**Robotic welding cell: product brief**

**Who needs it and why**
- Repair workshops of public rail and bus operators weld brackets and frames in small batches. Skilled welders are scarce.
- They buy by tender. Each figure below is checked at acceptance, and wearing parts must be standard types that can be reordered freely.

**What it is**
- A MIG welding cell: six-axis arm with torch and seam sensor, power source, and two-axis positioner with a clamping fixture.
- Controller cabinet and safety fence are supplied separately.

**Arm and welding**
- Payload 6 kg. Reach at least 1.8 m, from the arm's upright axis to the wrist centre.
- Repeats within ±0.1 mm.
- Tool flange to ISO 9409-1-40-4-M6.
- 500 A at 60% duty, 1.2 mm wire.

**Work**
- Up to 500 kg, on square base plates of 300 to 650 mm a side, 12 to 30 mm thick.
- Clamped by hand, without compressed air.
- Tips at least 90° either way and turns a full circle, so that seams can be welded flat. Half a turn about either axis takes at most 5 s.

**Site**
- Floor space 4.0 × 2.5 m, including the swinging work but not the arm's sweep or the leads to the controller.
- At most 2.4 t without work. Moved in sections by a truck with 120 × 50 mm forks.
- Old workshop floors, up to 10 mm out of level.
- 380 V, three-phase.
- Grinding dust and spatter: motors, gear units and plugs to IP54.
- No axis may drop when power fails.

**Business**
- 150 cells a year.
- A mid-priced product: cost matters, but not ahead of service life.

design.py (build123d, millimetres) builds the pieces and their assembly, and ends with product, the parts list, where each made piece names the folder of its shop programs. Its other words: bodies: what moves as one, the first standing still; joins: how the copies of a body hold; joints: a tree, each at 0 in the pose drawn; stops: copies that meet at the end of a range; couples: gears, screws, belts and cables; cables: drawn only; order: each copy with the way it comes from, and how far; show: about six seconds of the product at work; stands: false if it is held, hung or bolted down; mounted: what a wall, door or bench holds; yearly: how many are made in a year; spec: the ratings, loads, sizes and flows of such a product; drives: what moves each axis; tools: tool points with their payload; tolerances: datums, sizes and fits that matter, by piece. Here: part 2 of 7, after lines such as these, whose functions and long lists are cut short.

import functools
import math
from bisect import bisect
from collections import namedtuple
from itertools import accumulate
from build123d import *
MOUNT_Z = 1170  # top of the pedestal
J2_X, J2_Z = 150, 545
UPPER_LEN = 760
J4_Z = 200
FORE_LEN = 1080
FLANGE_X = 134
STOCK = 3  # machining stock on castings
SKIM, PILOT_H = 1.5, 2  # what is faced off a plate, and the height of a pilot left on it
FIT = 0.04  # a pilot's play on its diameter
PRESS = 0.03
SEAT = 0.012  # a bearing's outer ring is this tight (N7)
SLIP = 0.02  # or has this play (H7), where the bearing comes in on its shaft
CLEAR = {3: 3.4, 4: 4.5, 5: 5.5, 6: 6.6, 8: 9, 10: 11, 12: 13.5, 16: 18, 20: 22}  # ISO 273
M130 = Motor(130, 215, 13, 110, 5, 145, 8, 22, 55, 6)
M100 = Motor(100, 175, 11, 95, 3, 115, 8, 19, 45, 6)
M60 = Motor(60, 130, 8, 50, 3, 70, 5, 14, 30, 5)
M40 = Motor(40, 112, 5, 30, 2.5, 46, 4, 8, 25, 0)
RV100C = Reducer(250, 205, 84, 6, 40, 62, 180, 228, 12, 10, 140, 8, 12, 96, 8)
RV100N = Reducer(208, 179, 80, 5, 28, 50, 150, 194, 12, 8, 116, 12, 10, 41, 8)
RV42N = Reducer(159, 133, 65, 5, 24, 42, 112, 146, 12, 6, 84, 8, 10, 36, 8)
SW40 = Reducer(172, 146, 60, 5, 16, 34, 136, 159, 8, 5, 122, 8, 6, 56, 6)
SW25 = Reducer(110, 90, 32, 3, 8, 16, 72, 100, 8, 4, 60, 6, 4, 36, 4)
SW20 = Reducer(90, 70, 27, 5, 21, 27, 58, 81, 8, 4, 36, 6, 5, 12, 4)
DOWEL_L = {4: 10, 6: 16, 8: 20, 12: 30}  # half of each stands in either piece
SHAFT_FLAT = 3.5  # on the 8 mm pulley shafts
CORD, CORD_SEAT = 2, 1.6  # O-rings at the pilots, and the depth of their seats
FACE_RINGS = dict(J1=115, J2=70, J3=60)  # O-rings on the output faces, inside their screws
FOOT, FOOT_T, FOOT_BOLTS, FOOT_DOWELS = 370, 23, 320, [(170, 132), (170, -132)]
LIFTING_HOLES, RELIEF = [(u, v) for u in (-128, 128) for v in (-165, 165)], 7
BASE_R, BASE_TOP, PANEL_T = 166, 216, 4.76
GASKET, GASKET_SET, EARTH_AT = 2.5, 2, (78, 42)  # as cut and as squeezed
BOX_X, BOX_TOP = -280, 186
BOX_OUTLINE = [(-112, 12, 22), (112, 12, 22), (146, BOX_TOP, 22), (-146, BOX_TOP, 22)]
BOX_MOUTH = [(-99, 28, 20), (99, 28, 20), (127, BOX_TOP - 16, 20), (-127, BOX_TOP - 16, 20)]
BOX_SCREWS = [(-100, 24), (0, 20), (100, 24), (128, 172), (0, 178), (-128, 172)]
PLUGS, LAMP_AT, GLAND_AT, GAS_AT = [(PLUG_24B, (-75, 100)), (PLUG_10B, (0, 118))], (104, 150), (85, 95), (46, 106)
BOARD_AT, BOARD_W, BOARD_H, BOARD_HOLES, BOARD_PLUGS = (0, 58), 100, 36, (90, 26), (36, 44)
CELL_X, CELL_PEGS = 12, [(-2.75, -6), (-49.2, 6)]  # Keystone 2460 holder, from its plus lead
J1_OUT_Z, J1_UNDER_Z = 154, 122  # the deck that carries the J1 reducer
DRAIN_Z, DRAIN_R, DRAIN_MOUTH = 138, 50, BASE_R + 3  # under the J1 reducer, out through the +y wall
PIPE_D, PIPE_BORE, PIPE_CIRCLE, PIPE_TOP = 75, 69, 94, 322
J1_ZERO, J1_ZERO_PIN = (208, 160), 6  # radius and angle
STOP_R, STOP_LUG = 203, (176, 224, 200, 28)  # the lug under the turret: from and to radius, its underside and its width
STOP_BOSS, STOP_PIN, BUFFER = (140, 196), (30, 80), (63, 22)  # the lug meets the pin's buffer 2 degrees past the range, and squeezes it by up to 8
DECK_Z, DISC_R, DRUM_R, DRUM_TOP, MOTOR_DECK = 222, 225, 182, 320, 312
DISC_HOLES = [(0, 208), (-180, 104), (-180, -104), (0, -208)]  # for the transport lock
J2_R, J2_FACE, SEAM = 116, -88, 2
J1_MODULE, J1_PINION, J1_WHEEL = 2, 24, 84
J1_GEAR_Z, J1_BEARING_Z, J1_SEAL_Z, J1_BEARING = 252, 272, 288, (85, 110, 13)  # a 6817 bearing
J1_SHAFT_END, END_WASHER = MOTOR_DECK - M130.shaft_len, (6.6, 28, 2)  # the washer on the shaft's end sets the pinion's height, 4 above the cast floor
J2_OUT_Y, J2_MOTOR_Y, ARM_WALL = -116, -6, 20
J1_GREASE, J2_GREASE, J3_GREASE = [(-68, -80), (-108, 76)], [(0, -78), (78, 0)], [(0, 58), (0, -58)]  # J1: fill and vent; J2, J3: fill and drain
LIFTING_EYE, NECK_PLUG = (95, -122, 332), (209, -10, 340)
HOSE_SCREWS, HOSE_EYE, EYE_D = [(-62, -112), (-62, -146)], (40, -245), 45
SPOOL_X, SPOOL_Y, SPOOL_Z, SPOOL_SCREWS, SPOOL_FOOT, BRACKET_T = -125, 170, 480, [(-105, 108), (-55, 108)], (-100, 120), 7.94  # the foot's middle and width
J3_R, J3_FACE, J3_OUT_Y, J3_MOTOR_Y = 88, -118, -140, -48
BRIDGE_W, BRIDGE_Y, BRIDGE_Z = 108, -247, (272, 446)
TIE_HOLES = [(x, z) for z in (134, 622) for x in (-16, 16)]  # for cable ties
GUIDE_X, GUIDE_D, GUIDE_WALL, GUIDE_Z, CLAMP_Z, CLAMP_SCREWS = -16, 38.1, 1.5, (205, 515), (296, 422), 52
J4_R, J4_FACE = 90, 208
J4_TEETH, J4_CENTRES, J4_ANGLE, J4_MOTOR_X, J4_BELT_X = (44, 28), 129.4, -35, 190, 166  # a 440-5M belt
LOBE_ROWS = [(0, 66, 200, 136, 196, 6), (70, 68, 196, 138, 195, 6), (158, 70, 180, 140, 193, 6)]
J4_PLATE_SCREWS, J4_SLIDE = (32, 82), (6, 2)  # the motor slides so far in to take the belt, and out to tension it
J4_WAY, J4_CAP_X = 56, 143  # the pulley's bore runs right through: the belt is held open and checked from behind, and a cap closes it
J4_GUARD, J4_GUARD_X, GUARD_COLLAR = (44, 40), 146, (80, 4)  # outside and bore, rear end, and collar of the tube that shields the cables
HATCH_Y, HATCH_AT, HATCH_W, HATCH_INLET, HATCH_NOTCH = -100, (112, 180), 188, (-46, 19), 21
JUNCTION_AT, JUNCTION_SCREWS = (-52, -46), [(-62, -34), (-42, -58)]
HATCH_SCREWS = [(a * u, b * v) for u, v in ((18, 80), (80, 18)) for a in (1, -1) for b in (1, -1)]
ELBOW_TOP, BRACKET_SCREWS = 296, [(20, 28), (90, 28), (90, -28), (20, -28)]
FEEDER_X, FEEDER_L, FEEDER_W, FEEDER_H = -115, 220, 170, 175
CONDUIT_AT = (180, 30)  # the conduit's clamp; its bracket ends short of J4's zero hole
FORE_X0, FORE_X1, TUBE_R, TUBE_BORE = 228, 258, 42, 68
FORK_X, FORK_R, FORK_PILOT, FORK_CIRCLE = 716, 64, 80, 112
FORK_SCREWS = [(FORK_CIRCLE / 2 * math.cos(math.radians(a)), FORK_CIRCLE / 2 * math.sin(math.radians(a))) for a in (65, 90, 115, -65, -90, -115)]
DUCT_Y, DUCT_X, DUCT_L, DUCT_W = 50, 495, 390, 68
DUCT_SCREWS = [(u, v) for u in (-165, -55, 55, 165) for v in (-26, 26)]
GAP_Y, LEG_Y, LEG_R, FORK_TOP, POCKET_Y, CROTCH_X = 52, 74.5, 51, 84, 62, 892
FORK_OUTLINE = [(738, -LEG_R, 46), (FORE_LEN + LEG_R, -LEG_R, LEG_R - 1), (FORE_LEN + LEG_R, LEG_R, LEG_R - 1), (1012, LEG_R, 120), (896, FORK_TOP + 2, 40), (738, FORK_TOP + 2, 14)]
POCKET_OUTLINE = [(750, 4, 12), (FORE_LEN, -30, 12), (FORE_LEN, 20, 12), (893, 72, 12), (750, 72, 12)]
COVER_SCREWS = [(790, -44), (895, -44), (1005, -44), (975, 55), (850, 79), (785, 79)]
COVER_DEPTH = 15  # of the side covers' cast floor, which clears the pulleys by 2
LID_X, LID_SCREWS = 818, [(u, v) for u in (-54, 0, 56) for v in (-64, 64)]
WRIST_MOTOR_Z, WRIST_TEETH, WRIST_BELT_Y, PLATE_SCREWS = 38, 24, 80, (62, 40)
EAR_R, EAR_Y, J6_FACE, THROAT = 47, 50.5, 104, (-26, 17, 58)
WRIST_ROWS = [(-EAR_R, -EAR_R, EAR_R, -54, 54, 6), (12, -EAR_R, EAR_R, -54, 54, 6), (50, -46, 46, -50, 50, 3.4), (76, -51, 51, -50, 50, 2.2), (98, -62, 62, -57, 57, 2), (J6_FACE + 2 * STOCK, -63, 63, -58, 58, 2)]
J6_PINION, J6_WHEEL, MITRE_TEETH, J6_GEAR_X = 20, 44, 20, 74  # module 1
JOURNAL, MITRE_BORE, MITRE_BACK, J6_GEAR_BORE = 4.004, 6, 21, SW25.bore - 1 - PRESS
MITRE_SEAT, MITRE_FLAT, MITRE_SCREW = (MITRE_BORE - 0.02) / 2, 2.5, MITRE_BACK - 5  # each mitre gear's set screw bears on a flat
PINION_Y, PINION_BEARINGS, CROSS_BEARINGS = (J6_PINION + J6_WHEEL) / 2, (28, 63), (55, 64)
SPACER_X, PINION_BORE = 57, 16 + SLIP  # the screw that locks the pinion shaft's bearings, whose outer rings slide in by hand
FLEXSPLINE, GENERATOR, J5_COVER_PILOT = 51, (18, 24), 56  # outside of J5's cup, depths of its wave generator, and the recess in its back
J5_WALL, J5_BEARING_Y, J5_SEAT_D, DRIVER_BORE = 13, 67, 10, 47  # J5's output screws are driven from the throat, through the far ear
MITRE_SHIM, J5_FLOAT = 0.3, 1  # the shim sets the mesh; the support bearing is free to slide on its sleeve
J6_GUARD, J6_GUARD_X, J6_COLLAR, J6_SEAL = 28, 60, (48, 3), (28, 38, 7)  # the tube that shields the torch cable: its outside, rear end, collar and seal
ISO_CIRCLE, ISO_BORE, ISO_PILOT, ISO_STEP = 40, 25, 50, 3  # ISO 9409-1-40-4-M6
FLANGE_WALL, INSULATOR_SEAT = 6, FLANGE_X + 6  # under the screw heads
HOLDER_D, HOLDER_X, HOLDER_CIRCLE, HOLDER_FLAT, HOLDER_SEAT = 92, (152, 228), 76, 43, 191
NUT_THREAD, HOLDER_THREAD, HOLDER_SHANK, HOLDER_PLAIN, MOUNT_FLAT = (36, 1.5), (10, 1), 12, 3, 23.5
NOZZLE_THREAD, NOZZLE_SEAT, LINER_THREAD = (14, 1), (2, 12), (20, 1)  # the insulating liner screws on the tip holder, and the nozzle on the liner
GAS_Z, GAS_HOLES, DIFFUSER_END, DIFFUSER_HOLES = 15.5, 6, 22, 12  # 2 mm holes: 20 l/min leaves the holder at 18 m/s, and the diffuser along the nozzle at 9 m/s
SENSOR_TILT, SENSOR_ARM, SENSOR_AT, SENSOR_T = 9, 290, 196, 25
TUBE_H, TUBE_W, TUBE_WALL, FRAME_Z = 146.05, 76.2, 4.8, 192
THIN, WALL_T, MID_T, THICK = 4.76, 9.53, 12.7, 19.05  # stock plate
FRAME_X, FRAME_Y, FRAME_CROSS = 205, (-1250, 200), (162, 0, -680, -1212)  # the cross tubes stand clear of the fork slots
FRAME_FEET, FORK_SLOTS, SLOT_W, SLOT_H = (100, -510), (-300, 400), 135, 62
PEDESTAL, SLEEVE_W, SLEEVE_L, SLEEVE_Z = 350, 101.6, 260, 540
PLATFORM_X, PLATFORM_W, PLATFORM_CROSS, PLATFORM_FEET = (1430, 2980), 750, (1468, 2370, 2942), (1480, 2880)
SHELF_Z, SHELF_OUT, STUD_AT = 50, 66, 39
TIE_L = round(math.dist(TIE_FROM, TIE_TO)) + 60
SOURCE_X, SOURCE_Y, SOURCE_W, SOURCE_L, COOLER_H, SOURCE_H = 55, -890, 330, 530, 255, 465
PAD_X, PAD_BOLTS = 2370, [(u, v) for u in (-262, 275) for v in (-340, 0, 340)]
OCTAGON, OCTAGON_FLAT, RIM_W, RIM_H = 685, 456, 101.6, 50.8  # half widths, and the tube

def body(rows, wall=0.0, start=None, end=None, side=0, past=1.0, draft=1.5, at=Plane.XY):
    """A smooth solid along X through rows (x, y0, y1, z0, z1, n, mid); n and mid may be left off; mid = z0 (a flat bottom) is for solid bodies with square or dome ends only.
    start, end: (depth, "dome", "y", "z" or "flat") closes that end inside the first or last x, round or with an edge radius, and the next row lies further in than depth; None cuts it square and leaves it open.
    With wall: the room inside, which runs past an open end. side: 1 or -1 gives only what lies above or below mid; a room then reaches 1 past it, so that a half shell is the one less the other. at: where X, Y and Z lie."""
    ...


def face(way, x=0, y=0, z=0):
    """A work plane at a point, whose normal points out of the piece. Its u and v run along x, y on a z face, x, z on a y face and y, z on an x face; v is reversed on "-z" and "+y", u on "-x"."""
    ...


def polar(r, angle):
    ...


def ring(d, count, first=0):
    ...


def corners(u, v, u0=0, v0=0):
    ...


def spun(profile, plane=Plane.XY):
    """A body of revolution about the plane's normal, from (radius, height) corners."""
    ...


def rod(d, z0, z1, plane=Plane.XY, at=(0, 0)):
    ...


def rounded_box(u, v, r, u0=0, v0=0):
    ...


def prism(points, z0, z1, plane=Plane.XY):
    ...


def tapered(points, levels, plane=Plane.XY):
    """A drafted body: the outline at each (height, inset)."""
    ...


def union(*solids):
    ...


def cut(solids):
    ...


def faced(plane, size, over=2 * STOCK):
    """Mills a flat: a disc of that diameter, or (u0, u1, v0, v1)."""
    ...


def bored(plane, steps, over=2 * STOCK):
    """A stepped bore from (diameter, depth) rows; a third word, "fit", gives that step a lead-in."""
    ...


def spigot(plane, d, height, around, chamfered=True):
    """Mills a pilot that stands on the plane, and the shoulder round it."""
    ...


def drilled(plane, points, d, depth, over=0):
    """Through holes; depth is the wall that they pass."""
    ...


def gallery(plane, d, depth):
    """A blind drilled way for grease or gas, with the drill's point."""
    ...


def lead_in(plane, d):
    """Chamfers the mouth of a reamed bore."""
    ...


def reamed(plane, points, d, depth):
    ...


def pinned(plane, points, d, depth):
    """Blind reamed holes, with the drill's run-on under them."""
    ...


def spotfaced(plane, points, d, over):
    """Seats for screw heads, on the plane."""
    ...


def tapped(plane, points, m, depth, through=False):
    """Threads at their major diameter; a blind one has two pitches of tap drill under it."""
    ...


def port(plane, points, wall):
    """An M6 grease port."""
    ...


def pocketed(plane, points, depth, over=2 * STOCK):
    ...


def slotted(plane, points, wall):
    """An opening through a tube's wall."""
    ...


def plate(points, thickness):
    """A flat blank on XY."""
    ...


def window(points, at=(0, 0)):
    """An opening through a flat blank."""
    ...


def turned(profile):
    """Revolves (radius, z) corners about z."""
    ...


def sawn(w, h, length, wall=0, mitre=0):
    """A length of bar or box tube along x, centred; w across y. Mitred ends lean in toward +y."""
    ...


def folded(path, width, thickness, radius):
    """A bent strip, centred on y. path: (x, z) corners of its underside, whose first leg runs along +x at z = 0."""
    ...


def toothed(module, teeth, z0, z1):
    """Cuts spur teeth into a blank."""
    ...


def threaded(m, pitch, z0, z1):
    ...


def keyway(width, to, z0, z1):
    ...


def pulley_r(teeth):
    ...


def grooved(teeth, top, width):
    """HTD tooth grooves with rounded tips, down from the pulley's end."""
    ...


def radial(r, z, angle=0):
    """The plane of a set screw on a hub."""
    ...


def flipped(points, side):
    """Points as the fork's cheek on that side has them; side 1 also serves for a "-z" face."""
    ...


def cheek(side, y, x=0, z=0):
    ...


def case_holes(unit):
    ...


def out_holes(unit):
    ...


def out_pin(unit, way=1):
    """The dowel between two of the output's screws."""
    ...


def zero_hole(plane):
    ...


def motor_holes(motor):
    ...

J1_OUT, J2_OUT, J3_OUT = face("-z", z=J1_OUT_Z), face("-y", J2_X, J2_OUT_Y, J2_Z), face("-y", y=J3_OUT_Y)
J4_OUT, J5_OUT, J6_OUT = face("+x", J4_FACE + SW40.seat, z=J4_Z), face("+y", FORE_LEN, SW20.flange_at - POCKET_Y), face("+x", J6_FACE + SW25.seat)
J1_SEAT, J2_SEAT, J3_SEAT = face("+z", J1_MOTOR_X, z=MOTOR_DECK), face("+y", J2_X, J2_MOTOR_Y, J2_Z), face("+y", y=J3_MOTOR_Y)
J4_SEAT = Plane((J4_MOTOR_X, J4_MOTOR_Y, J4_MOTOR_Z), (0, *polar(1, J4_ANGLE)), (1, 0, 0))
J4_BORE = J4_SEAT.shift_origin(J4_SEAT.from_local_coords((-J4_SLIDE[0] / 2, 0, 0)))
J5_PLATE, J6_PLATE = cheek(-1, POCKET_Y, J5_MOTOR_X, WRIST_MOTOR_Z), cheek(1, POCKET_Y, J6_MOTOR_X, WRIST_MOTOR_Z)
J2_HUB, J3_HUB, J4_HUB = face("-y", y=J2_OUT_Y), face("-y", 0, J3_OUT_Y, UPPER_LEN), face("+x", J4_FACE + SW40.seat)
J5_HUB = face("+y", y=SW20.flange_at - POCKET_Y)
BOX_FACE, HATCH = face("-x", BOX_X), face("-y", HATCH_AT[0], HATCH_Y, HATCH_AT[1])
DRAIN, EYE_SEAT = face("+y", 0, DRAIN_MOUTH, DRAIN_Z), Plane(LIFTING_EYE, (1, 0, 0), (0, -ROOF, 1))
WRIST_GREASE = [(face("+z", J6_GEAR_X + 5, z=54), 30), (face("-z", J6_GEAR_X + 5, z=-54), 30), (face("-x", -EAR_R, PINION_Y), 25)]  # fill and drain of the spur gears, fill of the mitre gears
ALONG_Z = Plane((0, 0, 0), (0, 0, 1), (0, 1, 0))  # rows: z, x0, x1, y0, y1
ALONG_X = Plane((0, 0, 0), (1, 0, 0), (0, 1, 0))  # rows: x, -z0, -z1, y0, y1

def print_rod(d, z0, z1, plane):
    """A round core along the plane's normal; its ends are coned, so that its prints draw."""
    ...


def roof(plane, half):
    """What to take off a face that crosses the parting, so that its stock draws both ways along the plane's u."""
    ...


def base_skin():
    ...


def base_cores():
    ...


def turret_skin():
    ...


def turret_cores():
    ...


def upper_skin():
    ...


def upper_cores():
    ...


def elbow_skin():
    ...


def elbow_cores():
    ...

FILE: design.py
@functools.cache
def forearm_skin():
    tube = spun([(0, FORE_X0 - 2 * STOCK), (J4_R, FORE_X0 - 2 * STOCK), (J4_R, FORE_X1 - 2), (J4_R - 4, FORE_X1 + 2), (TUBE_R + 8, FORE_X1 + 6), (TUBE_R, FORE_X1 + 15), (TUBE_R, FORK_X - 42), (TUBE_R + 6, FORK_X - 21),
                 (FORK_R - 3, FORK_X - 19), (FORK_R, FORK_X - 15), (FORK_R, FORK_X + 4 + 2 * STOCK), (0, FORK_X + 4 + 2 * STOCK)], face("+x")).cut(roof(face("-x", FORE_X0), J4_R), roof(face("+x", FORK_X + 4), FORK_R))
    return union(tube, tapered(rounded_box(DUCT_L, DUCT_W, 26, DUCT_X), [(-DUCT_Y - STOCK, 0), (0, -1.4), (DUCT_Y + STOCK, 0)], face("-y")))


@functools.cache
def forearm_cores():
    windows = tapered(rounded_box(DUCT_L - 50, 34, 15, DUCT_X), [(-DUCT_Y - 25, 0), (0, -2), (DUCT_Y + 25, 0)], face("-y"))
    return [union(print_rod(TUBE_BORE, FORE_X0 - 45, FORK_X + 50, face("+x")), windows)]


@functools.cache
def fork_skin():
    cheeks = tapered(FORK_OUTLINE, [(-LEG_Y - STOCK, 0), (0, -2), (LEG_Y + STOCK, 0)], face("-y"))
    return union(cheeks, spun([(0, FORK_X - 2 * STOCK), (FORK_R, FORK_X - 2 * STOCK), (FORK_R, FORK_X + 20), (FORK_R - 22, FORK_X + 40), (0, FORK_X + 40)], face("+x")) - roof(face("-x", FORK_X), FORK_R))


@functools.cache
def fork_cores():
    gap = prism([(CROTCH_X, -GAP_Y, GAP_Y - 1), (FORE_LEN + 75, -GAP_Y), (FORE_LEN + 75, GAP_Y), (CROTCH_X, GAP_Y, GAP_Y - 1)], -LEG_R - 25, FORK_TOP + 25)
    room = prism(rounded_box(128, 108, 8, LID_X), -38, FORK_TOP + 25)
    return [union(gap, room, print_rod(TUBE_BORE - 8, FORK_X - 40, FORK_X + 60, face("+x")), rod(46, CROTCH_X - 30, CROTCH_X + 30, face("+x")))]


@functools.cache
def wrist_skin():
    return body(WRIST_ROWS, start=(EAR_R, "z"), at=ALONG_X) - roof(face("+x", J6_FACE), 62)


@functools.cache
def wrist_cores():
    throat = prism([(-EAR_R - 20, THROAT[0]), (THROAT[2], THROAT[0], 14), (THROAT[2], THROAT[1], 14), (-EAR_R - 20, THROAT[1])], -70, 70)
    return [union(throat, spun([(0, 30), (16, 30), (16, 74), (22, 74), (22, 89), (42, 89), (42, 130), (0, 132)], face("+x")))]


@functools.cache
def hatch_skin():
    half = HATCH_W / 2
    return body([(-STOCK, -half, half, -half, half, 4), (8, 1 - half, half - 1, 1 - half, half - 1, 4), (60, 2.5 - half, half - 2.5, 2.5 - half, half - 2.5, 4)], end=(40, "dome"), draft=0, at=ALONG_Z)


@functools.cache
def hatch_cores():
    half = HATCH_W / 2
    room = body([(-STOCK, 6 - half, half - 6, 6 - half, half - 6, 4), (18, 8 - half, half - 8, 8 - half, half - 8, 4), (54, 9 - half, half - 9, 9 - half, half - 9, 4)], end=(34, "dome"), draft=0, at=ALONG_Z)
    bosses = [tapered(rounded_box(30, 56, 9, half - 8), [(-12, 0), (60, -2)]).rotate(Axis.Z, 90 * k) for k in range(4)]
    return [room.cut(*bosses).solid() + tapered(rounded_box(130, 130, 30), [(-25, 2), (-STOCK, 0)])]


@functools.cache
def cover_skin(side):
    points, plane = flipped(FORK_OUTLINE, side), cheek(side, LEG_Y)
    return tapered(points, [(-STOCK, 0), (12, 1), (17, 4), (19, 9)], plane)


@functools.cache
def cover_cores(side):
    return [tapered(flipped(FORK_OUTLINE, side), [(-20, 13), (-STOCK, 12), (11.5, 13), (COVER_DEPTH, 16)], cheek(side, LEG_Y))]


# ---- Castings of the arm; the foundry heat treats those of A356 to T6
def make_base():
    with BuildPart() as base:
        add(base_skin())
        cut(base_cores())
        under, deck = face("-z"), face("-z", z=J1_UNDER_Z)
        faced(under, (-FOOT / 2 - 2, FOOT / 2 + 2, -FOOT / 2 - 2, FOOT / 2 + 2))
        faced(deck, 176)
        bored(deck, [(PIPE_D + 2.5 * CORD, CORD_SEAT), (PIPE_D, J1_OUT_Z - J1_UNDER_Z + 1, "fit")])
        drilled(deck, out_holes(RV100C), CLEAR[12], J1_OUT_Z - J1_UNDER_Z)
        reamed(deck, out_pin(RV100C), RV100C.pin, J1_OUT_Z - J1_UNDER_Z)
        tapped(deck, ring(PIPE_CIRCLE, 4, 45), 5, 12)
        tapped(face("+z", z=FOOT_T + 2), LIFTING_HOLES, 10, FOOT_T + 2 - RELIEF, through=True)
        drilled(under, corners(FOOT_BOLTS, FOOT_BOLTS), CLEAR[16], FOOT_T + 2)
        reamed(under, FOOT_DOWELS, 12, FOOT_T + 2)
        faced(face("+z", z=J1_OUT_Z + 4), 206)
        bored(face("+z", z=J1_OUT_Z + 4), [(RV100C.out, 4, "fit"), (FACE_RINGS["J1"] + 2 * CORD, 4 + CORD_SEAT)])
        spotfaced(face("+z", z=FOOT_T), corners(FOOT_BOLTS, FOOT_BOLTS), 26, STOCK)
        stop = face("+z", -STOP_R, z=STOP_BOSS[1])
        faced(stop, (-36, 35.5, -47, 47))
        bored(stop, [(STOP_PIN[0] - PRESS, STOP_BOSS[1] - STOP_BOSS[0] + 2, "fit")])  # R7, for the m6 pin
        drilled(face("+z", z=J1_OUT_Z), [(0, DRAIN_R)], 8, J1_OUT_Z - DRAIN_Z)
        gallery(DRAIN, 14, DRAIN_MOUTH - DRAIN_R + 5)
        tapped(DRAIN, [(0, 0)], 16, 22)
        tapped(BOX_FACE, BOX_SCREWS, 5, 13)
        pinned(face("+z", z=BOX_TOP), [polar(*J1_ZERO)], J1_ZERO_PIN, 8)
    return base.part


def make_turret():
    with BuildPart() as turret:
        add(turret_skin())
        cut(turret_cores())
        under = J1_OUT.offset(-RV100C.seat)
        faced(under, 302, 8)
        bored(under, [(RV100C.pilot + 2.5 * CORD, CORD_SEAT), (RV100C.pilot, 32, "fit")])
        tapped(under, case_holes(RV100C), 10, 21)
        bored(face("-z", z=J1_BEARING_Z), [(J1_BEARING[1] + SLIP, J1_BEARING[2], "fit"), (104, J1_SEAL_Z - J1_BEARING_Z), (95, J1_SEAL_Z - J1_BEARING_Z + 10, "fit")], 1)
        drilled(face("+z", z=DECK_Z + 19), DISC_HOLES, CLEAR[8], 19)
        reamed(face("+z", z=DECK_Z + 19), [polar(*J1_ZERO)], J1_ZERO_PIN, 19)
        tapped(EYE_SEAT, [(0, 0)], 12, 24)
        tapped(face("+x", *NECK_PLUG), [(0, 0)], 8, 18, through=True)
        deck = face("+z", z=MOTOR_DECK)
        faced(deck, (-DRUM_R - 2, -38, -DRUM_R, DRUM_R), 10)
        bored(J1_SEAT, [(M130.pilot + 2.5 * CORD, CORD_SEAT), (M130.pilot, 6, "fit")])
        tapped(J1_SEAT, motor_holes(M130), 8, 15)
        tapped(deck, HOSE_SCREWS + SPOOL_SCREWS, 8, 14)
        port(deck, J1_GREASE, MOTOR_DECK - J1_SEAL_Z + 6)
        rim, seat = face("-y", J2_X, J2_FACE, J2_Z), J2_FACE - J2_OUT_Y - RV100N.seat
        faced(rim, 2 * J2_R + 4)
        bored(rim, [(RV100N.flange + 2, -seat), (RV100N.pilot + 2.5 * CORD, CORD_SEAT - seat), (RV100N.pilot, 55, "fit")])
        tapped(J2_OUT.offset(-RV100N.seat), case_holes(RV100N), 8, 16)
        faced(J2_SEAT, 175)
        bored(J2_SEAT, [(M130.pilot, 6, "fit"), (55, 14, "fit")])
        tapped(J2_SEAT, motor_holes(M130), 8, 15)
        port(J2_SEAT, J2_GREASE, 31)
        zero_hole(face("+z", J2_X, J2_FACE + 6, J2_Z + J2_R))
    return turret.part


def make_upper_arm():
    with BuildPart() as arm:
        add(upper_skin())
        cut(upper_cores())
        for hub, unit, r, y, heads, seat, seal in ((J2_HUB, RV100N, J2_R, J2_FACE, 9, 140, FACE_RINGS["J2"]), (J3_HUB, RV42N, J3_R, J3_FACE, 6, 110, FACE_RINGS["J3"])):
            rim, deep = face("+y", 0, y - SEAM, hub.origin.Z), y - SEAM - hub.origin.Y
            faced(rim, 2 * r + 4)
            bored(rim, [(unit.flange + 4, heads), (unit.pilot + 3, deep - 4), (unit.out, deep, "fit"), (seal + 2 * CORD, deep + CORD_SEAT)])
            faced(hub.offset(ARM_WALL), seat, STOCK + 1)
            drilled(hub.offset(ARM_WALL), out_holes(unit), CLEAR[10], ARM_WALL)
            reamed(hub.offset(ARM_WALL), out_pin(unit), unit.pin, ARM_WALL)
        zero_hole(face("+z", 0, J2_FACE - SEAM - 6, J2_R))
        zero_hole(face("-z", 0, J3_FACE - SEAM - 5, UPPER_LEN - J3_R))
        drilled(face("+y", y=-100), [(x, -z) for x, z in TIE_HOLES], CLEAR[6], 66)
        bridge = face("-y", 0, BRIDGE_Y)
        faced(bridge, (-BRIDGE_W / 2 - 2, BRIDGE_W / 2 + 2, BRIDGE_Z[0] - 2, BRIDGE_Z[1] + 2))
        tapped(bridge, [(GUIDE_X + s * CLAMP_SCREWS / 2, z) for s in (1, -1) for z in CLAMP_Z], 5, 12)
    return arm.part

def make_elbow():
    with BuildPart() as elbow:
        add(elbow_skin())
        cut(elbow_cores())
        rim, seat = face("-y", y=J3_FACE), J3_FACE - J3_OUT_Y - RV42N.seat
        faced(rim, 2 * J3_R + 4)
        bored(rim, [(RV42N.flange + 2, -seat), (RV42N.pilot + 2.5 * CORD, CORD_SEAT - seat), (RV42N.pilot, 46, "fit")])
        tapped(J3_OUT.offset(-RV42N.seat), case_holes(RV42N), 6, 15)
        faced(HATCH, 232)
        tapped(HATCH, HATCH_SCREWS, 5, 10)
        tapped(HATCH, JUNCTION_SCREWS, 4, 8)
        faced(J3_SEAT, 142)
        bored(J3_SEAT, [(M100.pilot, 4, "fit"), (50, 12, "fit")])
        tapped(J3_SEAT, motor_holes(M100), 8, 16)
        port(J3_SEAT, J3_GREASE, 28)
        front = J4_OUT.offset(-SW40.seat)
        faced(front, 2 * J4_R + 4)
        bored(front, [(SW40.pilot, 28, "fit")])
        tapped(front, case_holes(SW40), 5, 14)
        faced(J4_SEAT, (J4_R + 0.2 - J4_CENTRES, 80, -100, 70), 8)
        bored(J4_BORE, [(J4_WAY, J4_MOTOR_X - LOBE_ROWS[0][3] + 1)])
        tapped(J4_SEAT, corners(*J4_PLATE_SCREWS), 5, 11)
        zero_hole(face("-z", 0, J3_FACE + 6, -J3_R))
        zero_hole(face("+z", J4_FACE - 5, 0, J4_Z + J4_R))
        top = face("+z", z=ELBOW_TOP)
        faced(top, (-2, 112, -44, 44))
        tapped(top, BRACKET_SCREWS, 6, 12)
    return elbow.part


def make_elbow_cover():
    with BuildPart() as cover:
        add(hatch_skin())
        cut(hatch_cores())
        faced(face("-z"), 232)
        spotfaced(face("+z", z=22), HATCH_SCREWS, 10, 24)
        drilled(face("-z"), HATCH_SCREWS, CLEAR[5], 22)
        bored(face("-x", -HATCH_W / 2, HATCH_INLET[0], HATCH_INLET[1]), [(28, 30)], 1)
        pocketed(face("-z"), rounded_box(36, HATCH_NOTCH, 5, 7 - HATCH_W / 2, -HATCH_INLET[0]), HATCH_INLET[1])  # the cover goes on over the harness
    return cover.part


def make_forearm():
    with BuildPart() as forearm:
        add(forearm_skin())
        cut(forearm_cores())
        rim, deep = face("-x", FORE_X0), J4_HUB.origin.X - FORE_X0
        faced(rim, 2 * J4_R + 4)
        bored(rim, [(SW40.flange - 2, 6), (SW40.pilot + 3, deep - 4), (SW40.out, deep, "fit"), (GUARD_COLLAR[0], deep + GUARD_COLLAR[1], "fit")])
        drilled(face("-x", J4_HUB.origin.X), out_holes(SW40), CLEAR[6], FORE_X1 + 4 - J4_HUB.origin.X)
        reamed(face("-x", J4_HUB.origin.X), out_pin(SW40, -1), SW40.pin, FORE_X1 + 4 - J4_HUB.origin.X)
        zero_hole(face("+z", FORE_X0 + 14, 0, J4_R))
        end = face("+x", FORK_X)
        faced(end.offset(4), 2 * FORK_R + 4)
        spigot(end, FORK_PILOT - FIT, 4, 2 * FORK_R + 4)
        drilled(end, FORK_SCREWS, CLEAR[6], 21)
        reamed(end, [(FORK_CIRCLE / 2, 0)], 6, 21)
        for side in (1, -1):
            duct = cheek(side, DUCT_Y, DUCT_X)
            faced(duct, (-DUCT_L / 2 - 2, DUCT_L / 2 + 2, -DUCT_W / 2 - 2, DUCT_W / 2 + 2))
            tapped(duct, DUCT_SCREWS, 4, 8)
            way = "+z" if side > 0 else "-z"
            faced(face(way, FORK_X - 16, z=side * 44.5), (-22, 0, -60, 60), 22)  # seats of the screw heads
            for flat in (face(way, FORE_X1, z=side * 50.5), cheek(side, 50.5, FORE_X1)):
                faced(flat, (0, 22, -80, 80), 42)
    return forearm.part


def make_fork():
    with BuildPart() as fork:
        add(fork_skin())
        cut(fork_cores())
        rear = face("-x", FORK_X)
        faced(rear, 2 * FORK_R + 4)
        bored(rear, [(FORK_PILOT, 5, "fit")])
        tapped(rear, FORK_SCREWS, 6, 12)
        pinned(rear, [(-FORK_CIRCLE / 2, 0)], 6, DOWEL_L[6] / 2)
        zero_hole(face("-z", FORE_LEN - 1, -(GAP_Y + POCKET_Y) / 2, -LEG_R))
        for side, motor in ((-1, J5_PLATE), (1, J6_PLATE)):
            rim, hub = cheek(side, LEG_Y), cheek(side, LEG_Y, FORE_LEN)
            faced(rim, (734, FORE_LEN + LEG_R + 3, *sorted((side * (LEG_R + 3), -side * (FORK_TOP + 5)))))
            pocketed(rim, flipped(POCKET_OUTLINE, side), LEG_Y - POCKET_Y)
            bored(hub, [(SW20.flange + 2, LEG_Y - POCKET_Y), (SW20.pilot, LEG_Y - GAP_Y + 1, "fit")])
            tapped(cheek(side, POCKET_Y, FORE_LEN), case_holes(SW20), 4, POCKET_Y - GAP_Y, through=True)
            bored(motor, [(58, 9)], 0.5)
            tapped(motor, corners(*PLATE_SCREWS), 4, 11)
            tapped(rim, flipped(COVER_SCREWS, side), 4, 8)
        top = face("+z", LID_X, z=FORK_TOP)
        faced(top, (-84, 92, -LEG_Y - 2, LEG_Y + 2))
        tapped(top, LID_SCREWS, 4, 7)
    return fork.part


def fork_cover(side):
    with BuildPart() as cover:
        add(cover_skin(side))
        cut(cover_cores(side))
        faced(cheek(-side, -LEG_Y), (734, FORE_LEN + LEG_R + 3, *sorted((-side * (LEG_R + 3), side * (FORK_TOP + 5)))))
        spotfaced(cheek(side, LEG_Y + 10), flipped(COVER_SCREWS, side), 8, 10)
        drilled(cheek(-side, -LEG_Y), flipped(COVER_SCREWS, -side), CLEAR[4], 10)
    return cover.part


def make_left_cover():
    return fork_cover(1)


def make_right_cover():
    return fork_cover(-1)


def make_wrist():
    with BuildPart() as wrist:
        add(wrist_skin())
        cut(wrist_cores())
        for side in (1, -1):
            faced(cheek(side, EAR_Y), (-EAR_R - 2, 56, -EAR_R - 2, EAR_R + 2))
        hub, deep = cheek(-1, -J5_HUB.origin.Y), EAR_Y + J5_HUB.origin.Y
        bored(cheek(-1, EAR_Y), [(SW20.pilot + 2, deep - 4), (SW20.out, deep, "fit"), (16 - SEAT, deep + 5, "fit"), (13.5, deep + 6.5)])
        drilled(hub, out_holes(SW20), CLEAR[SW20.out_m], J5_WALL)
        pinned(hub, out_pin(SW20), SW20.pin, DOWEL_L[SW20.pin] / 2)
        bored(cheek(1, EAR_Y), [(52 - SEAT, 7, "fit"), (DRIVER_BORE, EAR_Y - THROAT[1] + 1)])
        spotfaced(J5_HUB.offset(J5_WALL), out_holes(SW20), 10, THROAT[0] - J5_HUB.origin.Y - J5_WALL + 1)
        front = face("+x", J6_FACE)
        faced(front, 132)
        bored(front, [(SW25.pilot, 18, "fit"), (50, J6_FACE - J6_GEAR_X + 3), (J6_SEAL[1], J6_FACE - J6_GEAR_X + 3 + J6_SEAL[2], "fit")])
        tapped(front, case_holes(SW25), 4, 10)
        bored(face("+x", J6_FACE - 18, PINION_Y), [(24, 15)], 0.5)
        reamed(face("+x", J6_GEAR_X - 3), [(PINION_Y, 0)], PINION_BORE, J6_GEAR_X - 3 - PINION_BEARINGS[0])
        lead_in(face("+x", J6_GEAR_X - 3, PINION_Y), PINION_BORE)
        drilled(face("+x", PINION_BEARINGS[0]), [(PINION_Y, 0)], 13.5, 7)
        tapped(cheek(1, EAR_Y, SPACER_X), [(0, 0)], 4, EAR_Y - PINION_Y - 7.5, through=True)
        for plane, wall in WRIST_GREASE:
            port(plane, [(0, 0)], wall)
        zero_hole(face("-z", -1, -36, 1 - EAR_R))
        zero_hole(face("+z", J6_FACE - 6, 0, 62))
    return wrist.part


# ---- Turned pieces of the arm
def make_cable_tube():
    r, bore, top = (PIPE_D - FIT) / 2, PIPE_BORE / 2, PIPE_TOP - J1_UNDER_Z
    with BuildPart() as tube:
        turned([(bore + 2, -6), (53.5, -6), (54, -5.5), (54, 0), (r, 0), (r, top - 3), (r - 1, top), (bore + 1, top), (bore, top - 1), (bore, -4)])
        drilled(face("-z", z=-6), ring(PIPE_CIRCLE, 4, 45), CLEAR[5], 6)
    return tube.part


def make_j4_guard():
    """It turns with the forearm, inside the wave generator."""
    (r, bore), collar, seat = (d / 2 for d in J4_GUARD), (GUARD_COLLAR[0] + 3 * PRESS) / 2, J4_HUB.origin.X
    front = seat + GUARD_COLLAR[1]
    with BuildPart() as tube:
        turned([(bore + 1.2, J4_GUARD_X), (r - 0.4, J4_GUARD_X), (r, J4_GUARD_X + 0.4), (r, seat), (collar, seat), (collar, front - 0.5), (collar - 0.5, front), (bore + 4, front), (bore + 1, front - 1.5), (bore, front - 4), (bore, J4_GUARD_X + 3)])
    return tube.part


def make_j6_guard():
    """It turns with the tool flange, inside the wave generator. Its collar is trapped between the flange and the reducer's output."""
    r, bore, collar, back, seat = J6_GUARD / 2, ISO_BORE / 2, (J6_COLLAR[0] + PRESS) / 2, J6_GUARD_X, J6_OUT.origin.X
    front = seat + J6_COLLAR[1]
    with BuildPart() as tube:
        turned([(bore + 0.7, back), (r - 0.4, back), (r, back + 1.5), (r, seat), (collar, seat), (collar, front - 0.5), (collar - 0.5, front), (bore, front), (bore, back + 2.5)])
    return tube.part


def make_j1_pinion():
    r, tip, recess, seat = M130.shaft / 2, J1_MODULE * (J1_PINION + 2) / 2, (END_WASHER[1] + 0.5) / 2, J1_SHAFT_END - J1_GEAR_Z
    with BuildPart() as pinion:
        turned([(recess, 0), (tip, 0), (tip, 18), (20, 18), (20, 41.5), (19.5, 42), (r + 0.5, 42), (r, 41.5), (r, seat), (recess, seat)])
        toothed(J1_MODULE, J1_PINION, 0, 18)
        keyway(M130.key, r + 2.8, 0, 42)
        tapped(radial(20, 30), [(0, 0)], 5, 7, through=True)
    return pinion.part


def make_j4_pulley():
    r, bore = pulley_r(J4_TEETH[0]), (SW40.bore - 1 - PRESS) / 2
    with BuildPart() as pulley:
        turned([(bore + 0.5, -14), (r + 2.5, -14), (r + 2.5, -6), (r, -6), (r, 6), (bore + 0.5, 6), (bore, 5.5), (bore, -13.5)])
        grooved(J4_TEETH[0], 6, 12)
        for angle in (0, 90):
            tapped(radial(r + 2.5, -10, angle), [(0, 0)], 5, 10, through=True)
    return pulley.part


def make_j4_motor_pulley():
    r, bore = pulley_r(J4_TEETH[1]), M60.shaft / 2
    with BuildPart() as pulley:
        turned([(bore + 0.5, -18), (14.5, -18), (15, -17.5), (15, -8), (r + 2.5, -8), (r + 2.5, -6), (r, -6), (r, 4.5), (r - 1.5, 6), (bore + 0.5, 6), (bore, 5.5), (bore, -17.5)])
        grooved(J4_TEETH[1], 6, 12)
        keyway(M60.key, bore + 2.8, -18, 6)
        tapped(radial(15, -13, 90), [(0, 0)], 4, 9, through=True)
    return pulley.part


def make_wrist_pulley():
    r, bore = pulley_r(WRIST_TEETH), M40.shaft / 2
    with BuildPart() as pulley:
        turned([(bore + 0.4, -7.5), (r + 2.5, -7.5), (r + 2.5, -6), (r, -6), (r, 6), (bore + 0.4, 6), (bore, 5.6), (bore, -7.1)])
        grooved(WRIST_TEETH, 6, 12)
        for angle in (0, 90):
            tapped(radial(r, 0, angle), [(0, 0)], 4, r - bore + 1, through=True)
    return pulley.part


def make_bearing_sleeve():
    nose, (first, second) = EAR_Y - 7, CROSS_BEARINGS
    pilot, seat, journal = (SW20.pilot - FIT) / 2, (21 + SLIP) / 2, (40 - FIT / 2) / 2
    with BuildPart() as sleeve:
        turned([(12.5, nose), (19.5, nose), (journal, nose + 0.5), (journal, EAR_Y + J5_FLOAT), (21.5, EAR_Y + J5_FLOAT), (21.5, GAP_Y + 0.5), (pilot - 0.5, GAP_Y + 0.5), (pilot, GAP_Y + 1), (pilot, POCKET_Y), (SW20.flange / 2, POCKET_Y), (SW20.flange / 2, POCKET_Y + 6),
                (15, POCKET_Y + 6), (15, second + 5), (seat + 0.4, second + 5), (seat, second + 4.6), (seat, second), (9.3, second), (9.3, second - 0.5), (6.5, second - 0.5), (6.5, first + 5.5), (9.3, first + 5.5), (9.3, first + 5), (seat, first + 5), (seat, first), (12.5, first - 0.5)])
        drilled(face("+z", z=POCKET_Y + 6), case_holes(SW20), CLEAR[4], 6)
    return sleeve.part


def make_j5_shaft():
    """It carries the wave generator between its own two bearings and the pulley outside them, so that no belt pull reaches the flexspline."""
    nose, (front, back), end = -J5_HUB.origin.Y, (depth - J5_HUB.origin.Y for depth in GENERATOR), WRIST_BELT_Y + 7.5
    seat, bearing = (J5_SEAT_D + PRESS) / 2, J5_BEARING_Y
    with BuildPart() as shaft:
        turned([(0, nose - 5), (3.6, nose - 5), (3.995, nose - 4.4), (3.995, nose + 0.2), (4.8, nose + 0.2), (4.8, front - 1), (seat, front), (seat, back), (7.3, back), (7.3, bearing), (6.004, bearing), (6.004, bearing + 5),
                (5.5, bearing + 5.5), (3.99, bearing + 5.5), (3.99, end - 0.4), (3.6, end), (0, end)])
        pocketed(radial(M40.shaft / 2, WRIST_BELT_Y), rounded_box(8, 16, 3.5), M40.shaft / 2 - SHAFT_FLAT, 1)
    return shaft.part


def make_j5_cover():
    pilot, seat, back, top = (J5_COVER_PILOT - FIT) / 2, (21 + SLIP) / 2, POCKET_Y + SW20.seat - SW20.flange_at, J5_BEARING_Y + 6.2
    with BuildPart() as cover:
        turned([(seat + 0.4, J5_BEARING_Y), (pilot - 0.3, J5_BEARING_Y), (pilot, J5_BEARING_Y + 0.3), (pilot, back), (SW20.flange / 2, back), (SW20.flange / 2, back + 2), (36, back + 2), (34, top), (9.3, top),
                (9.3, J5_BEARING_Y + 5), (seat, J5_BEARING_Y + 5), (seat, J5_BEARING_Y + 0.4)])
        drilled(face("+z", z=back + 2), case_holes(SW20), CLEAR[4], 2)
    return cover.part


def make_cross_shaft():
    first, second = CROSS_BEARINGS
    start, end, seat, collar = PINION_Y + 8, WRIST_BELT_Y + 7.5, MITRE_SEAT, PINION_Y + MITRE_BACK + MITRE_SHIM
    with BuildPart() as shaft:
        turned([(0, start), (seat - 0.4, start), (seat, start + 0.6), (seat, collar), (7.3, collar), (7.3, first), (6.004, first), (6.004, second + 5), (5.5, second + 5.5), (3.99, second + 5.5), (3.99, end - 0.4), (3.6, end), (0, end)])
        pocketed(radial(seat, PINION_Y + MITRE_SCREW), rounded_box(8, 16, 3.5), seat - MITRE_FLAT, 1)
        pocketed(radial(M40.shaft / 2, WRIST_BELT_Y), rounded_box(8, 16, 3.5), M40.shaft / 2 - SHAFT_FLAT, 1)
    return shaft.part


def make_pinion_shaft():
    tip, shoulder, seat = (J6_PINION + 2) / 2, PINION_BEARINGS[1] + 5, MITRE_SEAT
    with BuildPart() as shaft:
        turned([(0, 8), (seat - 0.4, 8), (seat, 8.6), (seat, MITRE_BACK), (JOURNAL - 0.3, MITRE_BACK), (JOURNAL, MITRE_BACK + 0.6), (JOURNAL, shoulder), (5.2, shoulder), (5.2, J6_GEAR_X), (tip, J6_GEAR_X), (tip, J6_GEAR_X + 10), (0, J6_GEAR_X + 10)])
        toothed(1, J6_PINION, J6_GEAR_X, J6_GEAR_X + 10)
        pocketed(radial(seat, MITRE_SCREW), rounded_box(8, 16, 3.5), seat - MITRE_FLAT, 1)
    return shaft.part


def make_bearing_spacer():
    length = PINION_BEARINGS[1] - PINION_BEARINGS[0] - 5
    with BuildPart() as spacer:
        turned([(5.5, 1), (6.7, 1), (6.7, 0), (7.65, 0), (7.95, 0.3), (7.95, length - 0.3), (7.65, length), (6.7, length), (6.7, length - 1), (5.5, length - 1)])
    return spacer.part


def make_j6_gear():
    tip, bore = (J6_WHEEL + 2) / 2, J6_GEAR_BORE / 2
    with BuildPart() as gear:
        turned([(bore + 0.4, 0), (tip, 0), (tip, 10), (bore + 0.4, 10), (bore, 9.6), (bore, 0.4)])
        toothed(1, J6_WHEEL, 0, 10)
    return gear.part


def make_tool_flange():
    back, seat, bore, pilot, step = J6_OUT.origin.X - 2, SW25.out / 2, ISO_BORE / 2, (ISO_PILOT - FIT / 2) / 2, FLANGE_X - ISO_STEP
    collar, floor = J6_COLLAR[0] / 2, J6_OUT.origin.X + J6_COLLAR[1]
    with BuildPart() as flange:
        turned([(collar + 0.5, back + 2), (seat, back + 2), (seat, back + 0.5), (seat + 0.5, back), (51, back), (52, back + 1), (52, step - 1), (51, step), (pilot, step), (pilot, FLANGE_X - 0.5), (pilot - 0.5, FLANGE_X),
                (bore + 0.5, FLANGE_X), (bore, FLANGE_X - 0.5), (bore, floor), (collar, floor), (collar, back + 2.5)])
        top, heads = face("+z", z=FLANGE_X), face("+z", z=back + 2 + FLANGE_WALL)
        spotfaced(heads, out_holes(SW25), 8, step - heads.origin.Z)
        drilled(heads, out_holes(SW25), CLEAR[4], FLANGE_WALL)
        reamed(top.offset(-ISO_STEP), out_pin(SW25), SW25.pin, step - back - 2)
        tapped(top, ring(ISO_CIRCLE, 4, 45), 6, FLANGE_X - floor, through=True)
        reamed(top, [(0, ISO_CIRCLE / 2)], 6, FLANGE_X - floor)
        zero_hole(radial(52, (back + step) / 2, 90))
    return flange.part


# ---- Torch
def make_insulator():
    r, top, pilot, rim = HOLDER_D / 2, HOLDER_X[0], ISO_PILOT / 2, FLANGE_X - ISO_STEP + 0.5
    with BuildPart() as disc:
        turned([(13, FLANGE_X), (pilot, FLANGE_X), (pilot, rim + 0.5), (pilot + 0.5, rim), (r - 0.5, rim), (r, rim + 0.5), (r, top), (31 - FIT, top), (31 - FIT, top + 1.5), (30.5, top + 2), (13, top + 2)])
        seat = face("+z", z=INSULATOR_SEAT)
        spotfaced(seat, ring(ISO_CIRCLE, 4, 45), 12.5, top + 2 - INSULATOR_SEAT)
        drilled(seat, ring(ISO_CIRCLE, 4, 45), CLEAR[6], INSULATOR_SEAT - FLANGE_X)
        reamed(face("+z", z=top + 2), [(0, ISO_CIRCLE / 2)], 6, top + 2 - FLANGE_X)
        tapped(face("+z", z=top), ring(HOLDER_CIRCLE, 4, 45), 5, 12)
        pinned(face("+z", z=top), [(HOLDER_CIRCLE / 2, 0)], 4, DOWEL_L[4] / 2)
    return disc.part


def make_torch_holder():
    r, (back, front) = HOLDER_D / 2, HOLDER_X
    with BuildPart() as holder:
        turned([(24, back + 2.5), (31, back + 2.5), (31, back + 0.5), (31.5, back), (r - 0.5, back), (r, back + 0.5), (r, front - 2), (r - 2, front), (25.5, front), (25, front - 0.5), (25, front - 26), (24, front - 26)])
        spotfaced(face("+z", z=HOLDER_SEAT), ring(HOLDER_CIRCLE, 4, 45), 10, front - HOLDER_SEAT)
        drilled(face("-z", z=back), ring(HOLDER_CIRCLE, 4, 45), CLEAR[5], HOLDER_SEAT - back)
        flat = face("-y", 0, -HOLDER_FLAT, back)
        faced(flat, (-22, 22, -2, front - back + 2))
        tapped(flat, [(0, 2 + SENSOR_HEEL[0] - u) for u, _ in SENSOR_FEET], 6, 13)
        pinned(face("-z", z=back), [(HOLDER_CIRCLE / 2, 0)], 4, DOWEL_L[4] / 2)
        tapped(radial(r, front - 13, 90), [(0, 0)], 8, r - 24, through=True)
    return holder.part


def make_tip_holder():
    """A catalogue part of the torch neck's maker."""
    r, shank, (low, high) = NOZZLE_THREAD[0] / 2, HOLDER_THREAD[0] / 2, NOZZLE_SEAT
    with BuildPart() as holder:
        turned([(2.5, -HOLDER_SHANK), (shank - 0.6, -HOLDER_SHANK), (shank, 0.6 - HOLDER_SHANK), (shank, 0), (6, 0), (6, low), (r - 0.6, low), (r, low + 0.6), (r, high - 0.6), (r - 0.6, high), (5.5, high), (5.5, DIFFUSER_END), (4.5, 26), (2.5, 26)])
        threaded(*HOLDER_THREAD, -HOLDER_SHANK, -HOLDER_PLAIN)
        threaded(*NOZZLE_THREAD, low, high)
        tapped(face("+z", z=26), [(0, 0)], 6, 10, through=True)
        gallery(face("-z", z=-HOLDER_SHANK), 6, HOLDER_SHANK + GAS_Z + 1.5)
        for k in range(GAS_HOLES // 2):
            drilled(radial(5.5, GAS_Z, 360 * k / GAS_HOLES), [(0, 0)], 2, 11)
    return holder.part


SENSOR_HEEL, SENSOR_POST, SENSOR_FOOT, SENSOR_FEET = (72, 137), 28, 14, [(10, 0), (32, 0)]  # the bracket's foot and height, the depth of its post and foot, and its screws
SENSOR_FACE = Plane((SENSOR_HEEL[0], 0, SENSOR_HEEL[1]), (-math.cos(math.radians(SENSOR_TILT)), 0, -math.sin(math.radians(SENSOR_TILT))), (-math.sin(math.radians(SENSOR_TILT)), 0, math.cos(math.radians(SENSOR_TILT))))
SENSOR_SCREWS = [(SENSOR_AT + u, 0) for u in (-55, 0, 55)]


def make_sensor_bracket():
    """A plate on edge: the sensor moves under 0.2 against the wire as the torch rolls."""
    heel, post = SENSOR_HEEL[0], SENSOR_HEEL[0] - SENSOR_POST
    arm = Plane((*SENSOR_HEEL, THICK / 2), (*polar(1, 180 + SENSOR_TILT), 0), (*polar(1, 90 + SENSOR_TILT), 0))
    tip, under = (arm.from_local_coords((SENSOR_ARM, 0, -depth)) for depth in (0, SENSOR_T))
    with BuildPart() as bracket:
        plate([(0, 0), (heel, 0), (*SENSOR_HEEL, 16), (tip.X, tip.Y, 8), (under.X, under.Y), (post, under.Y + (post - under.X) * math.tan(math.radians(SENSOR_TILT)), 5), (post, SENSOR_FOOT, 4), (0, SENSOR_FOOT, 2)], THICK)
        drilled(face("+y", 0, SENSOR_FOOT, THICK / 2), SENSOR_FEET, CLEAR[6], SENSOR_FOOT)
        drilled(face("+y", 0, SENSOR_HEEL[1], THICK / 2), SENSOR_FEET, 11, 40)  # ways for the screws and the driver
        drilled(arm, SENSOR_SCREWS, CLEAR[5], SENSOR_T)
    return bracket.part


# ---- Plates and brackets of the arm
def plug_seats(plugs, thickness):
    for size, at in plugs:
        window(rounded_box(36, size.insert + 2, 3, *at))
        tapped(face("+z", z=thickness), corners(32, size.screws, *at), 4, thickness, through=True)


def make_connector_plate():
    with BuildPart() as cover:
        plate(BOX_OUTLINE, PANEL_T)
        top = face("+z", z=PANEL_T)
        plug_seats(PLUGS, PANEL_T)
        window(12.2, LAMP_AT)
        window(12.2, GAS_AT)
        window(16.2, GLAND_AT)
        drilled(top, BOX_SCREWS, CLEAR[5], PANEL_T)
        drilled(top, corners(*BOARD_HOLES, *BOARD_AT), 4.2, PANEL_T)
        tapped(top, [EARTH_AT], 5, PANEL_T, through=True)
    return cover.part


def make_connector_gasket():
    with BuildPart() as gasket:
        plate(BOX_OUTLINE, GASKET)
        window(BOX_MOUTH)
        drilled(face("+z", z=GASKET), BOX_SCREWS, CLEAR[5], GASKET)
    return gasket.part


def make_backup_board():
    with BuildPart() as board:
        plate(rounded_box(BOARD_W, BOARD_H, 2), 1.6)
        drilled(face("+z", z=1.6), corners(*BOARD_HOLES), 3.2, 1.6)
        drilled(face("+z", CELL_X, z=1.6), CELL_PEGS, 2.6, 1.6)
    return board.part


def make_hose_bracket():
    u, v = HOSE_EYE
    with BuildPart() as bracket:
        plate([(-82, -94, 6), (-82, -205, 20), (u - 34, v - 34, 26), (u + 34, v - 34, 30), (u + 34, v + 34, 26), (-42, -186, 10), (-42, -94, 6)], BRACKET_T)
        window(EYE_D, HOSE_EYE)
        drilled(face("+z", z=BRACKET_T), HOSE_SCREWS, CLEAR[8], BRACKET_T)
    return bracket.part

def make_spool_bracket():
    foot, up = 85, SPOOL_Z - MOTOR_DECK
    with BuildPart() as bracket:
        folded([(0, 0), (foot, 0), (foot, up + 40)], SPOOL_FOOT[1], BRACKET_T, 12)
        drilled(face("+z", z=BRACKET_T), [(y - SPOOL_Y + foot, SPOOL_FOOT[0] - x) for x, y in SPOOL_SCREWS], CLEAR[8], BRACKET_T)
        drilled(face("+x", foot, z=up), [(SPOOL_FOOT[0] - SPOOL_X + v, 0) for v in (-22, 22)], CLEAR[8], BRACKET_T)
    return bracket.part


FEEDER_SCREWS = corners(150, 110, FEEDER_X - FEEDER_L / 2)
CONDUIT_SCREWS = [(CONDUIT_AT[0], CONDUIT_AT[1] + s * CLAMP_SCREWS / 2) for s in (1, -1)]


def make_feeder_bracket():
    back, (u, v) = FEEDER_X - FEEDER_L + 15, CONDUIT_AT
    with BuildPart() as bracket:
        plate([(back, -70, 10), (FEEDER_X - 10, -70, 20), (-20, -42, 20), (110, -42, 10), (130, v - 36, 10), (u + 14, v - 36, 6), (u + 14, v + 36, 6), (130, v + 36, 10), (110, 42, 10), (-20, 42, 20), (FEEDER_X - 10, 70, 20), (back, 70, 10)], WALL_T)
        top = face("+z", z=WALL_T)
        drilled(top, BRACKET_SCREWS + FEEDER_SCREWS, CLEAR[6], WALL_T)
        tapped(top, CONDUIT_SCREWS, 5, WALL_T, through=True)
    return bracket.part


def make_guide_tube():
    with BuildPart() as tube:
        with BuildSketch():
            Circle(GUIDE_D / 2)
            Circle(GUIDE_D / 2 - GUIDE_WALL, mode=Mode.SUBTRACT)
        extrude(amount=GUIDE_Z[1] - GUIDE_Z[0])
    return tube.part


def make_duct_cover():
    with BuildPart() as cover:
        plate(rounded_box(DUCT_L, DUCT_W, 26), 3.04)
        drilled(face("+z", z=3.04), DUCT_SCREWS, CLEAR[4], 3.04)
    return cover.part


def make_fork_lid():
    with BuildPart() as lid:
        plate([(-70, -73, 8), (76, -73, 5), (70, 0, 200), (76, 73, 5), (-70, 73, 8)], 3.04)
        drilled(face("+z", z=3.04), LID_SCREWS, CLEAR[4], 3.04)
    return lid.part


def make_motor_plate():
    with BuildPart() as mount:
        plate(rounded_box(78, 56, 9), THIN)
        window(M40.pilot + 0.3)
        for p in corners(*PLATE_SCREWS):
            window(rounded_box(7.8, 4.8, 2.3, *p))
        tapped(face("+z", z=THIN), motor_holes(M40), 4, THIN, through=True)
    return mount.part


def make_j4_motor_plate():
    with BuildPart() as mount:
        plate(rounded_box(M60.frame + 4, 96, 4, -1), THIN)
        window(M60.pilot + 0.3)
        for p in corners(*J4_PLATE_SCREWS, (J4_SLIDE[0] - J4_SLIDE[1]) / 2):
            window(rounded_box(CLEAR[5] + sum(J4_SLIDE), CLEAR[5], 2.7, *p))
        tapped(face("+z", z=THIN), motor_holes(M60), 5, THIN, through=True)
    return mount.part


def clamp_ring(unit):
    """It spreads the load of an output's screws over the aluminium."""
    with BuildPart() as washer:
        plate(unit.out_circle + 21, THIN)
        window(unit.out_circle - 21)
        drilled(face("+z", z=THIN), out_holes(unit), CLEAR[unit.out_m], THIN)
    return washer.part


def make_j2_clamp_ring():
    return clamp_ring(RV100N)


def make_j3_clamp_ring():
    return clamp_ring(RV42N)


# ---- Floor frames and pedestal
# The cut edges of the weldments and sheet covers are dressed 0.5 with a flap disc, along with the seams and before paint; they are drawn square
def frame_tube(length, slots=()):
    with BuildPart() as tube:
        sawn(TUBE_W, TUBE_H, length, TUBE_WALL)
        for side in (1, -1):
            for u in slots:
                slotted(cheek(side, TUBE_W / 2, u), rounded_box(SLOT_W, SLOT_H, 7), TUBE_WALL)
    return tube.part


def make_frame_rail():
    return frame_tube(FRAME_Y[1] - FRAME_Y[0], FORK_SLOTS)


def make_frame_cross():
    return frame_tube(2 * (FRAME_X - TUBE_W))


def make_platform_rail():
    return frame_tube(PLATFORM_X[1] - PLATFORM_X[0], (-440, 440))


def make_platform_cross():
    return frame_tube(PLATFORM_W - 2 * TUBE_W)


def plain_plate(points, thickness):
    with BuildPart() as blank:
        plate(points, thickness)
    return blank.part


def make_source_deck():
    return plain_plate(rounded_box(2 * FRAME_X, SOURCE_L + 130, 5), THIN)


TREAD_L, TREAD, TREAD_PITCH = PAD_X - PLATFORM_X[0], (24, 6, 1.2), 42  # length, width and height of a stud
TREAD_STUDS = [((i - 10.5) * TREAD_PITCH, (j - 8) * TREAD_PITCH, 45 if (i + j) % 2 else -45) for j in range(17) for i in range(22)]


def make_tread_plate():  # its chequer pattern is embossed, where floor plate has it rolled in
    length, width, height = TREAD
    stud = tapered(corners(length, width), [(-0.5, -height - 0.5), (height, 0)])
    with BuildPart() as tread:
        plate(corners(TREAD_L, PLATFORM_W), THIN)
        add([Pos(u, v, THIN) * Rot(0, 0, angle) * stud for u, v, angle in TREAD_STUDS])
        cut([Pos(u, v, 0) * Rot(0, 0, angle) * stud for u, v, angle in TREAD_STUDS])
    return tread.part


def make_foot_shelf():
    with BuildPart() as shelf:
        plate(corners(SHELF_OUT, 64, SHELF_OUT / 2), MID_T)
        window(CLEAR[20], (STUD_AT, 0))
    return shelf.part


def make_foot_gusset():
    return plain_plate([(0, 0), (SHELF_OUT, 0), (SHELF_OUT, 20), (12, 120), (0, 120)], WALL_T)


def make_foot_pad():
    with BuildPart() as pad:
        plate(rounded_box(76, 190, 6), THICK)
        drilled(face("+z", z=THICK), [(0, -70), (0, 70)], CLEAR[12], THICK)
        tapped(face("+z", z=THICK), [(0, 0)], 20, THICK, through=True)
    return pad.part


def make_tie_beam():
    with BuildPart() as beam:
        sawn(TUBE_W, RIM_H, TIE_L, 3)
    return beam.part


def make_tie_lug():
    return plain_plate([(0, -60), (165, -60, 12), (165, 60, 12), (0, 60)], MID_T)


# The pedestal's top and the slide beds are each machined as a loose plate, levelled on a thin bed of steel-filled epoxy and screwed down once that has set
TOP_STOCK, TOP_SCREWS = 25.4, corners(280, 220) + corners(220, 280)
TOP_T = TOP_STOCK - SKIM
PEDESTAL_H = MOUNT_Z - TOP_T - FRAME_Z - 2 * MID_T


def make_pedestal_foot():
    with BuildPart() as foot:
        plate(rounded_box(PEDESTAL + 40, PEDESTAL + 40, 6), MID_T)
        window(200)
    return foot.part


def make_pedestal_wall():
    with BuildPart() as wall:
        plate(corners(PEDESTAL - WALL_T, PEDESTAL_H, WALL_T / 2, PEDESTAL_H / 2), WALL_T)
        window(rounded_box(150, 80, 8, 0, 62))
    return wall.part
